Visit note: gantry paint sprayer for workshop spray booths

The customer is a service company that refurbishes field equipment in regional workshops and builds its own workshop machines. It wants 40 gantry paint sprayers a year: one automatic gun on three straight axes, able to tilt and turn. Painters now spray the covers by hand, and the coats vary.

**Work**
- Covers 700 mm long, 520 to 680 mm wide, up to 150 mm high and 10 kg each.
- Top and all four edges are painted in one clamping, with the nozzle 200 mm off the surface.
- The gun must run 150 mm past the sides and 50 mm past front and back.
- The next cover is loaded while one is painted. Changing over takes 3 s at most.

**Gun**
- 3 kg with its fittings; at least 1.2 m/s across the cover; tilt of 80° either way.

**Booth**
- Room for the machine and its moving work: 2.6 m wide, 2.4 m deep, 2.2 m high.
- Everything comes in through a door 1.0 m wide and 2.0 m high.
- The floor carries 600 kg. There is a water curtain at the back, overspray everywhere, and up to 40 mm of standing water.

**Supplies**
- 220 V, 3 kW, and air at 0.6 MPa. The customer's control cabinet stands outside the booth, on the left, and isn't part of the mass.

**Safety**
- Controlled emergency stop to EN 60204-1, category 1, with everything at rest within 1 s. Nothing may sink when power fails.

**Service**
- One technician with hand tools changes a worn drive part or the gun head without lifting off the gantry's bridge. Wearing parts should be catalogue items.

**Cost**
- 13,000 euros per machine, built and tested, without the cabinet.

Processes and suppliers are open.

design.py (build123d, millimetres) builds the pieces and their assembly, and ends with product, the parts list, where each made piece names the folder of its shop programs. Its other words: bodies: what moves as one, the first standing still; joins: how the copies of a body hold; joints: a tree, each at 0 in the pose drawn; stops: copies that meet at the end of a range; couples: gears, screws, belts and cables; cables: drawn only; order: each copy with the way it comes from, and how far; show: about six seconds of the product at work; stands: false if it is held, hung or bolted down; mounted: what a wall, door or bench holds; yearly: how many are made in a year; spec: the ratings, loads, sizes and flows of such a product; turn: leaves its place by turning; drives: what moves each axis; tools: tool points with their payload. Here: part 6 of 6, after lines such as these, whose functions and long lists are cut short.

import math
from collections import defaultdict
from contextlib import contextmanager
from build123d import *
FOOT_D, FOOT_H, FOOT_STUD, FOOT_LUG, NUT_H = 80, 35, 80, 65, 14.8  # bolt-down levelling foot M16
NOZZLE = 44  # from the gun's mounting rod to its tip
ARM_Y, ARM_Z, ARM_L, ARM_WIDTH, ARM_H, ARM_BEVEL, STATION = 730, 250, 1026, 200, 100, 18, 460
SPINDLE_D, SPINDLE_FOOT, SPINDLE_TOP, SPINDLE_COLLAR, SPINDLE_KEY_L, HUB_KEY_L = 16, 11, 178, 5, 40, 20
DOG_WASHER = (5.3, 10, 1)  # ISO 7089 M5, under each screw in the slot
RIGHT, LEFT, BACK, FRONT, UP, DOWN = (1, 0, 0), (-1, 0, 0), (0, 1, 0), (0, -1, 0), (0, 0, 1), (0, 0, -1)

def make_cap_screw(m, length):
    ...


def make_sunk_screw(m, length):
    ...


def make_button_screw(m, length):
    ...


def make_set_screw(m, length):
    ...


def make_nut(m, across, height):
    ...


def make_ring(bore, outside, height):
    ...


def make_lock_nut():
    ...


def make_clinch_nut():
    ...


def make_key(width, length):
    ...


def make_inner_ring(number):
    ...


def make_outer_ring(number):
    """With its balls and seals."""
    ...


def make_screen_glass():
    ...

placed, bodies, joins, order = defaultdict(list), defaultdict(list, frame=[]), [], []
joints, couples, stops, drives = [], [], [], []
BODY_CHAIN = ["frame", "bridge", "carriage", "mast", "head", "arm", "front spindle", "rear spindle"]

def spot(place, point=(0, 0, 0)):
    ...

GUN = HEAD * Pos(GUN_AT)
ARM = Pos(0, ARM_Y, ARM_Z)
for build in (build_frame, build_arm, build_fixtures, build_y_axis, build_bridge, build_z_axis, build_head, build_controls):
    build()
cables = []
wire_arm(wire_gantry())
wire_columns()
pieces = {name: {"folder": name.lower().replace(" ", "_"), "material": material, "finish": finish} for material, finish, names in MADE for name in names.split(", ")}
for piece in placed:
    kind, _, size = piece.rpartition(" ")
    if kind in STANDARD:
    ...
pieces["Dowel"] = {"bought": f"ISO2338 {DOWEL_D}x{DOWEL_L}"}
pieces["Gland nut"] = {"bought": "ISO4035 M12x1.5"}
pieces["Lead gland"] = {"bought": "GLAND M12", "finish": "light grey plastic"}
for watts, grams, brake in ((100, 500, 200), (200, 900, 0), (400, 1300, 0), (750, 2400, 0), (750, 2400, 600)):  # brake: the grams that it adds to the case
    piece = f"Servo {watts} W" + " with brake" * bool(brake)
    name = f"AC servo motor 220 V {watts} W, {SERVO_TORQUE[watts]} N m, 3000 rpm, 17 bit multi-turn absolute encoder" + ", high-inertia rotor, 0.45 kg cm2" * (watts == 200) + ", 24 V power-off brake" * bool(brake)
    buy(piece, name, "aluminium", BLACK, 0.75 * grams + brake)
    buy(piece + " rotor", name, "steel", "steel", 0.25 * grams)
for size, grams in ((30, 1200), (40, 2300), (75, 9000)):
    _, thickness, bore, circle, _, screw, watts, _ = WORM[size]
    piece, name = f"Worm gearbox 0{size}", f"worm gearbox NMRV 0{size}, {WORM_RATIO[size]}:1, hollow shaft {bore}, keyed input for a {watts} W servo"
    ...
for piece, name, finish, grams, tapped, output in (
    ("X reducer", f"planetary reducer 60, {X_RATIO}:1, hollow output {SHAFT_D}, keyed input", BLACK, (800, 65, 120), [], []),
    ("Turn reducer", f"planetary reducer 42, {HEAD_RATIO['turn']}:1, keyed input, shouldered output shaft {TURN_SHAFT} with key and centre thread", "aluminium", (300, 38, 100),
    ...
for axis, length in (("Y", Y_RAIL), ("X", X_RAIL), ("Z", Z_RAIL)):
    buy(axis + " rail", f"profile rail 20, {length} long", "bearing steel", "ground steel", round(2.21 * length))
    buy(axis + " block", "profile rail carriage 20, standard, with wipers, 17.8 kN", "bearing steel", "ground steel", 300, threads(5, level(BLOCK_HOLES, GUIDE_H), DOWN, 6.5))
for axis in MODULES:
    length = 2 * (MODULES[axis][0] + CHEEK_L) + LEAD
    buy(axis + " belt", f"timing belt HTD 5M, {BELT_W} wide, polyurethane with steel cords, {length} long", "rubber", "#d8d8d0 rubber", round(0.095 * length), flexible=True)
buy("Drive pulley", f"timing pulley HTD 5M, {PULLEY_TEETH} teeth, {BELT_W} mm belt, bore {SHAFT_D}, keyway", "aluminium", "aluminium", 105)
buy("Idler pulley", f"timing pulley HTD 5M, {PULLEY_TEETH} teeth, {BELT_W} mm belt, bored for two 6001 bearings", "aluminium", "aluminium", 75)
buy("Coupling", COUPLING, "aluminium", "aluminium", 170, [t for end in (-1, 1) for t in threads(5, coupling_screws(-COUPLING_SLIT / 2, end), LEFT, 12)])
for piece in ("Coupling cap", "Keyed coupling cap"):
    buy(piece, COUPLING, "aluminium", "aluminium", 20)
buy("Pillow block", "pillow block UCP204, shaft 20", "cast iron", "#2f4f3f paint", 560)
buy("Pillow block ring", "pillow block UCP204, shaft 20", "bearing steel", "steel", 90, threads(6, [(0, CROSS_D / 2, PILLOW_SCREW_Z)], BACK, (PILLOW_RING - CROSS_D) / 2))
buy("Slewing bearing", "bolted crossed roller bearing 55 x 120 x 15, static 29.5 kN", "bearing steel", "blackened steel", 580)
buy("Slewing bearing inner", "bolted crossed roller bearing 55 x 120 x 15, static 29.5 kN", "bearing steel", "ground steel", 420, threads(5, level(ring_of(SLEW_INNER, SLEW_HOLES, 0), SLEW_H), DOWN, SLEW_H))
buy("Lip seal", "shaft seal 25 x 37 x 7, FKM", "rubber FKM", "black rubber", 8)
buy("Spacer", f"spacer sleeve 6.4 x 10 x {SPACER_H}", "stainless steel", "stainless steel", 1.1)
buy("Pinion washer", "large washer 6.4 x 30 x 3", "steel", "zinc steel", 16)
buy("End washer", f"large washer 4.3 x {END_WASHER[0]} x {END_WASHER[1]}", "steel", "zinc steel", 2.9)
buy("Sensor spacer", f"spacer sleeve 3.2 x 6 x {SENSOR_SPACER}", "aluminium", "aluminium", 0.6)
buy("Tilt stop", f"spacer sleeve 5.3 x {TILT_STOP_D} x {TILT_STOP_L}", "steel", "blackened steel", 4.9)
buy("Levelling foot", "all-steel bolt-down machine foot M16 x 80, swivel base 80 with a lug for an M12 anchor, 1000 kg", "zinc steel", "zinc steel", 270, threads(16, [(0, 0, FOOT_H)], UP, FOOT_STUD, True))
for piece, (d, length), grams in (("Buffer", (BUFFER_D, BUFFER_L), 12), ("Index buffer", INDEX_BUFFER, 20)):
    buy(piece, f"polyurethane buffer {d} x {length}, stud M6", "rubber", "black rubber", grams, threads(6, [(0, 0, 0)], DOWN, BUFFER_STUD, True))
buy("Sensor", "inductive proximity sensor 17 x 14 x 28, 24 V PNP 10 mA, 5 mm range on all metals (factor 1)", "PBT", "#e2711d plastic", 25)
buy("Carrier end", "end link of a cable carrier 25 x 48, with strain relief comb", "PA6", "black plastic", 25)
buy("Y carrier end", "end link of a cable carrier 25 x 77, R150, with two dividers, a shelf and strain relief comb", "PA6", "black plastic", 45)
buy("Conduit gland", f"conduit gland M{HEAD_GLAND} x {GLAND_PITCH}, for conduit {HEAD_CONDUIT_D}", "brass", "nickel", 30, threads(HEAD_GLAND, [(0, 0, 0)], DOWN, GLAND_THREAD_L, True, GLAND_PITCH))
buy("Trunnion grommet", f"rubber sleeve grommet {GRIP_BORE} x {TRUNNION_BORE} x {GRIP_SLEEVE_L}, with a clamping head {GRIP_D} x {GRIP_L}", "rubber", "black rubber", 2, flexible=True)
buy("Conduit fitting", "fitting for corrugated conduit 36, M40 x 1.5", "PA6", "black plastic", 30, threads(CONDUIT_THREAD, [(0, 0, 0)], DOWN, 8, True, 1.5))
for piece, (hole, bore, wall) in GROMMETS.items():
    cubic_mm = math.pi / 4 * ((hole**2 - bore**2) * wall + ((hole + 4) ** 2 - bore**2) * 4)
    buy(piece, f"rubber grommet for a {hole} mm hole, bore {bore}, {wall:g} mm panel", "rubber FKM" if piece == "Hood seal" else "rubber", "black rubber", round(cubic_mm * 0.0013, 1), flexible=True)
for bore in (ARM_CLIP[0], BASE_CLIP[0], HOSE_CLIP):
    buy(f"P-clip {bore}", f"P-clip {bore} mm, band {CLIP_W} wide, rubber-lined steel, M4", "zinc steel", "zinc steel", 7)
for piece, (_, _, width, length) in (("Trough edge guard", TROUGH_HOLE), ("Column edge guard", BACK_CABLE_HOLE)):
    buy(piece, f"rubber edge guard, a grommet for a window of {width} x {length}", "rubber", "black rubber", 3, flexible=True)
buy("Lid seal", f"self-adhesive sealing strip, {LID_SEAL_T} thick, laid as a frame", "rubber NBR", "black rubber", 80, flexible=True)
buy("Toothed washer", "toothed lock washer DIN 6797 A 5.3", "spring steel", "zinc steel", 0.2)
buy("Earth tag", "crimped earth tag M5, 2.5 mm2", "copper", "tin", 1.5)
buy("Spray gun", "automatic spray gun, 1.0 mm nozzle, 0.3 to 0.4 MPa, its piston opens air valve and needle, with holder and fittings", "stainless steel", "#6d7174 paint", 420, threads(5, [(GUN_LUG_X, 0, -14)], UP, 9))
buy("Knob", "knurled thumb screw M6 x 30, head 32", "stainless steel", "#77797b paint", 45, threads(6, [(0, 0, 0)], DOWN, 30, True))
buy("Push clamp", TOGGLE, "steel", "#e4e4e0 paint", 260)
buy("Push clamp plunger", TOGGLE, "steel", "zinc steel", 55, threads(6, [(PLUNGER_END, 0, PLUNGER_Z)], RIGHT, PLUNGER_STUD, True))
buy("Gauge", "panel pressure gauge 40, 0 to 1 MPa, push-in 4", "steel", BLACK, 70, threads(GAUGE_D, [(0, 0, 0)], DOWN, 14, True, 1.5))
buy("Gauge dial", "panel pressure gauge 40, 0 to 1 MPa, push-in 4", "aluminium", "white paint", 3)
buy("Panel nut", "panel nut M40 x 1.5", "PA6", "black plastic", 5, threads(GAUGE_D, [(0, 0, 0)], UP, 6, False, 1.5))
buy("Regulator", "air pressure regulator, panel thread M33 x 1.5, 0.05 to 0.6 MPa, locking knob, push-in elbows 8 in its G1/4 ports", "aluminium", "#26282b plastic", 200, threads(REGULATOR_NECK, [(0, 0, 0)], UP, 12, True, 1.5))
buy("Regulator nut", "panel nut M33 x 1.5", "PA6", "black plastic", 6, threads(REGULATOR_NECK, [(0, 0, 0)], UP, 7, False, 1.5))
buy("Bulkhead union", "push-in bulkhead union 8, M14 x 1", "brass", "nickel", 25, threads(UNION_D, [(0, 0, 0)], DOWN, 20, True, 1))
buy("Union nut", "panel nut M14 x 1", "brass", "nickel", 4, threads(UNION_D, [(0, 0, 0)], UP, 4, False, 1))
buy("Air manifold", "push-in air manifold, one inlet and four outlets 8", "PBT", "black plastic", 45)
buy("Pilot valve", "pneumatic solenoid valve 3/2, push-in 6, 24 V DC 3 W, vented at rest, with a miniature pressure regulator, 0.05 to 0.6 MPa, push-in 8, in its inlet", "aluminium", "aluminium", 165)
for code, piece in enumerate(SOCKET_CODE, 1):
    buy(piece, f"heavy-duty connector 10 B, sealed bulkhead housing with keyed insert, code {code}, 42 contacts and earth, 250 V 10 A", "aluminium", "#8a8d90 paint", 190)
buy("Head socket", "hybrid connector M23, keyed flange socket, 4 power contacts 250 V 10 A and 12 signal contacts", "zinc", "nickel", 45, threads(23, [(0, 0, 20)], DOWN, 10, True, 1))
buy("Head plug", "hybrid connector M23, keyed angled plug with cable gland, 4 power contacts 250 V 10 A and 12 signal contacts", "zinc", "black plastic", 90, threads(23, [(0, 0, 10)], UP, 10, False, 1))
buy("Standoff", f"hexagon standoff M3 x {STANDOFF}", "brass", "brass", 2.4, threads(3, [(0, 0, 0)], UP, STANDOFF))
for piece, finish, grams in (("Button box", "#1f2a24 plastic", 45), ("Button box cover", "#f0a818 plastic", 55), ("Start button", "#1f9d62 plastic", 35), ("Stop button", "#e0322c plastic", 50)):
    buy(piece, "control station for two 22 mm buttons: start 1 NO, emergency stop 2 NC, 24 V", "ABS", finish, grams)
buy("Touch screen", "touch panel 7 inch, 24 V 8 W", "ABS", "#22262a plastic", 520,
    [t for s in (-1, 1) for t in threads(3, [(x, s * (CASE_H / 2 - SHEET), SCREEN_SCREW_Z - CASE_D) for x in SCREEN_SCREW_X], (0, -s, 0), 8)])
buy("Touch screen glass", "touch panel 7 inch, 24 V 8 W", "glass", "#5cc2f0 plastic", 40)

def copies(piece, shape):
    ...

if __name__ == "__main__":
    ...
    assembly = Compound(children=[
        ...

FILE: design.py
        *copies("Touch screen glass", make_screen_glass()),  # Touch screen glass
        *copies("Bearing 6001 inner", make_inner_ring(6001)),  # Bearing 6001 inner
        *copies("Bearing 6001 outer", make_outer_ring(6001)),  # Bearing 6001 outer
        *copies("Bearing 6002 inner", make_inner_ring(6002)),  # Bearing 6002 inner
        *copies("Bearing 6002 outer", make_outer_ring(6002)),  # Bearing 6002 outer
        *copies("Bearing 6205 inner", make_inner_ring(6205)),  # Bearing 6205 inner
        *copies("Bearing 6205 outer", make_outer_ring(6205)),  # Bearing 6205 outer
        *copies("Bearing 6804 inner", make_inner_ring(6804)),  # Bearing 6804 inner
        *copies("Bearing 6804 outer", make_outer_ring(6804)),  # Bearing 6804 outer
        *copies("Button screw M3x8", make_button_screw(3, 8)),  # Button screw M3x8
        *copies("Button screw M4x8", make_button_screw(4, 8)),  # Button screw M4x8
        *copies("Button screw M4x12", make_button_screw(4, 12)),  # Button screw M4x12
        *copies("Button screw M4x16", make_button_screw(4, 16)),  # Button screw M4x16
        *copies("Button screw M5x8", make_button_screw(5, 8)),  # Button screw M5x8
        *copies("Button screw M5x12", make_button_screw(5, 12)),  # Button screw M5x12
        *copies("Button screw M6x30", make_button_screw(6, 30)),  # Button screw M6x30
        *copies("Clinch nut M4", make_clinch_nut()),  # Clinch nut M4
        *copies("Key 5x16", make_key(5, 16)),  # Key 5x16
        *copies("Key 5x20", make_key(5, 20)),  # Key 5x20
        *copies("Key 5x28", make_key(5, 28)),  # Key 5x28
        *copies("Key 5x40", make_key(5, 40)),  # Key 5x40
        *copies("Key 6x28", make_key(6, 28)),  # Key 6x28
        *copies("Key 6x56", make_key(6, 56)),  # Key 6x56
        *copies("Key 10x70", make_key(10, 70)),  # Key 10x70
        *copies("Lock nut M4", make_lock_nut()),  # Lock nut M4
        *copies("Nut M3", make_nut(3, 5.5, 2.4)),  # Nut M3
        *copies("Nut M5", make_nut(5, 8, 4.7)),  # Nut M5
        *copies("Nut M16", make_nut(16, 24, NUT_H)),  # Nut M16
        *copies("Screw M3x20", make_cap_screw(3, 20)),  # Screw M3x20
        *copies("Screw M3x30", make_cap_screw(3, 30)),  # Screw M3x30
        *copies("Screw M4x10", make_cap_screw(4, 10)),  # Screw M4x10
        *copies("Screw M4x16", make_cap_screw(4, 16)),  # Screw M4x16
        *copies("Screw M4x22", make_cap_screw(4, 22)),  # Screw M4x22
        *copies("Screw M4x25", make_cap_screw(4, 25)),  # Screw M4x25
        *copies("Screw M4x45", make_cap_screw(4, 45)),  # Screw M4x45
        *copies("Screw M5x12", make_cap_screw(5, 12)),  # Screw M5x12
        *copies("Screw M5x16", make_cap_screw(5, 16)),  # Screw M5x16
        *copies("Screw M5x20", make_cap_screw(5, 20)),  # Screw M5x20
        *copies("Screw M5x30", make_cap_screw(5, 30)),  # Screw M5x30
        *copies("Screw M5x45", make_cap_screw(5, 45)),  # Screw M5x45
        *copies("Screw M5x80", make_cap_screw(5, 80)),  # Screw M5x80
        *copies("Screw M5x90", make_cap_screw(5, 90)),  # Screw M5x90
        *copies("Screw M6x16", make_cap_screw(6, 16)),  # Screw M6x16
        *copies("Screw M6x20", make_cap_screw(6, 20)),  # Screw M6x20
        *copies("Screw M6x25", make_cap_screw(6, 25)),  # Screw M6x25
        *copies("Screw M8x16", make_cap_screw(8, 16)),  # Screw M8x16
        *copies("Screw M8x20", make_cap_screw(8, 20)),  # Screw M8x20
        *copies("Screw M10x30", make_cap_screw(10, 30)),  # Screw M10x30
        *copies("Set screw M6x6", make_set_screw(6, 6)),  # Set screw M6x6
        *copies("Sunk screw M4x12", make_sunk_screw(4, 12)),  # Sunk screw M4x12
        *copies("Sunk screw M4x16", make_sunk_screw(4, 16)),  # Sunk screw M4x16
        *copies("Sunk screw M4x20", make_sunk_screw(4, 20)),  # Sunk screw M4x20
        *copies("Sunk screw M6x25", make_sunk_screw(6, 25)),  # Sunk screw M6x25
        *copies("Sunk screw M8x25", make_sunk_screw(8, 25)),  # Sunk screw M8x25
        *copies("Washer M5", make_ring(*DOG_WASHER)),  # Washer M5
    ])

product = {
    "name": "Gantry paint sprayer",
    "yearly": 40,
    "pieces": pieces,
    "bodies": dict(bodies),
    "joins": joins,
    "joints": sorted(joints, key=lambda joint: BODY_CHAIN.index(joint["on"])),
    "stops": stops,
    "couples": couples,
    "drives": drives,
    "tools": [
        {"on": "Spray gun-1", "at": spot(GUN, (0, 0, -NOZZLE)), "payload_kg": 3},
        {"on": "Cross bar-1", "at": spot(ARM, (0, -STATION, SPINDLE_TOP)), "payload_kg": 10},
        {"on": "Cross bar-2", "at": spot(ARM, (0, STATION, SPINDLE_TOP)), "payload_kg": 10},
    ],
    "cables": cables,
    "order": order,
    # The four feet and the base's four lugs each take an M12 anchor, set on site; the rear ones pass through the floors of the wells
    "stands": False,
    "mounted": ["Levelling foot-1", "Levelling foot-3", "Well-1", "Well-2", *(f"Anchor lug-{k}" for k in (1, 2, 3, 4))],
    "show": [
        {"move": {"index": 180, "y": 150, "x": -520}, "seconds": 2},
        {"move": {"z": -130, "tilt": 25}, "seconds": 0.6},
        {"move": {"x": 300}, "seconds": 0.9},
        {"move": {"y": 330, "tilt": -25, "turn": 90}, "seconds": 0.6},
        {"move": {"x": -520, "front spin": 90}, "seconds": 0.9},
        {"move": {"x": -120, "y": -40, "tilt": 50, "turn": 0, "front spin": 270}, "seconds": 1.2},
        {"move": {"x": 0, "y": 0, "z": 0, "tilt": 0, "front spin": 360, "index": 0}, "seconds": 2},
        {"move": {"rear spin": 360}, "seconds": 1.2},  # only one cover may spin at a time
    ],
    "spec": {
        "grams": 514000,
        "volts": 220,
        "watts": 3000,
        "loads": [{"on": "Spray gun-1", "newtons": 30, "way": DOWN}, {"on": "Cross bar-1", "newtons": 100, "way": DOWN}, {"on": "Cross bar-2", "newtons": 100, "way": DOWN}],
    },
}
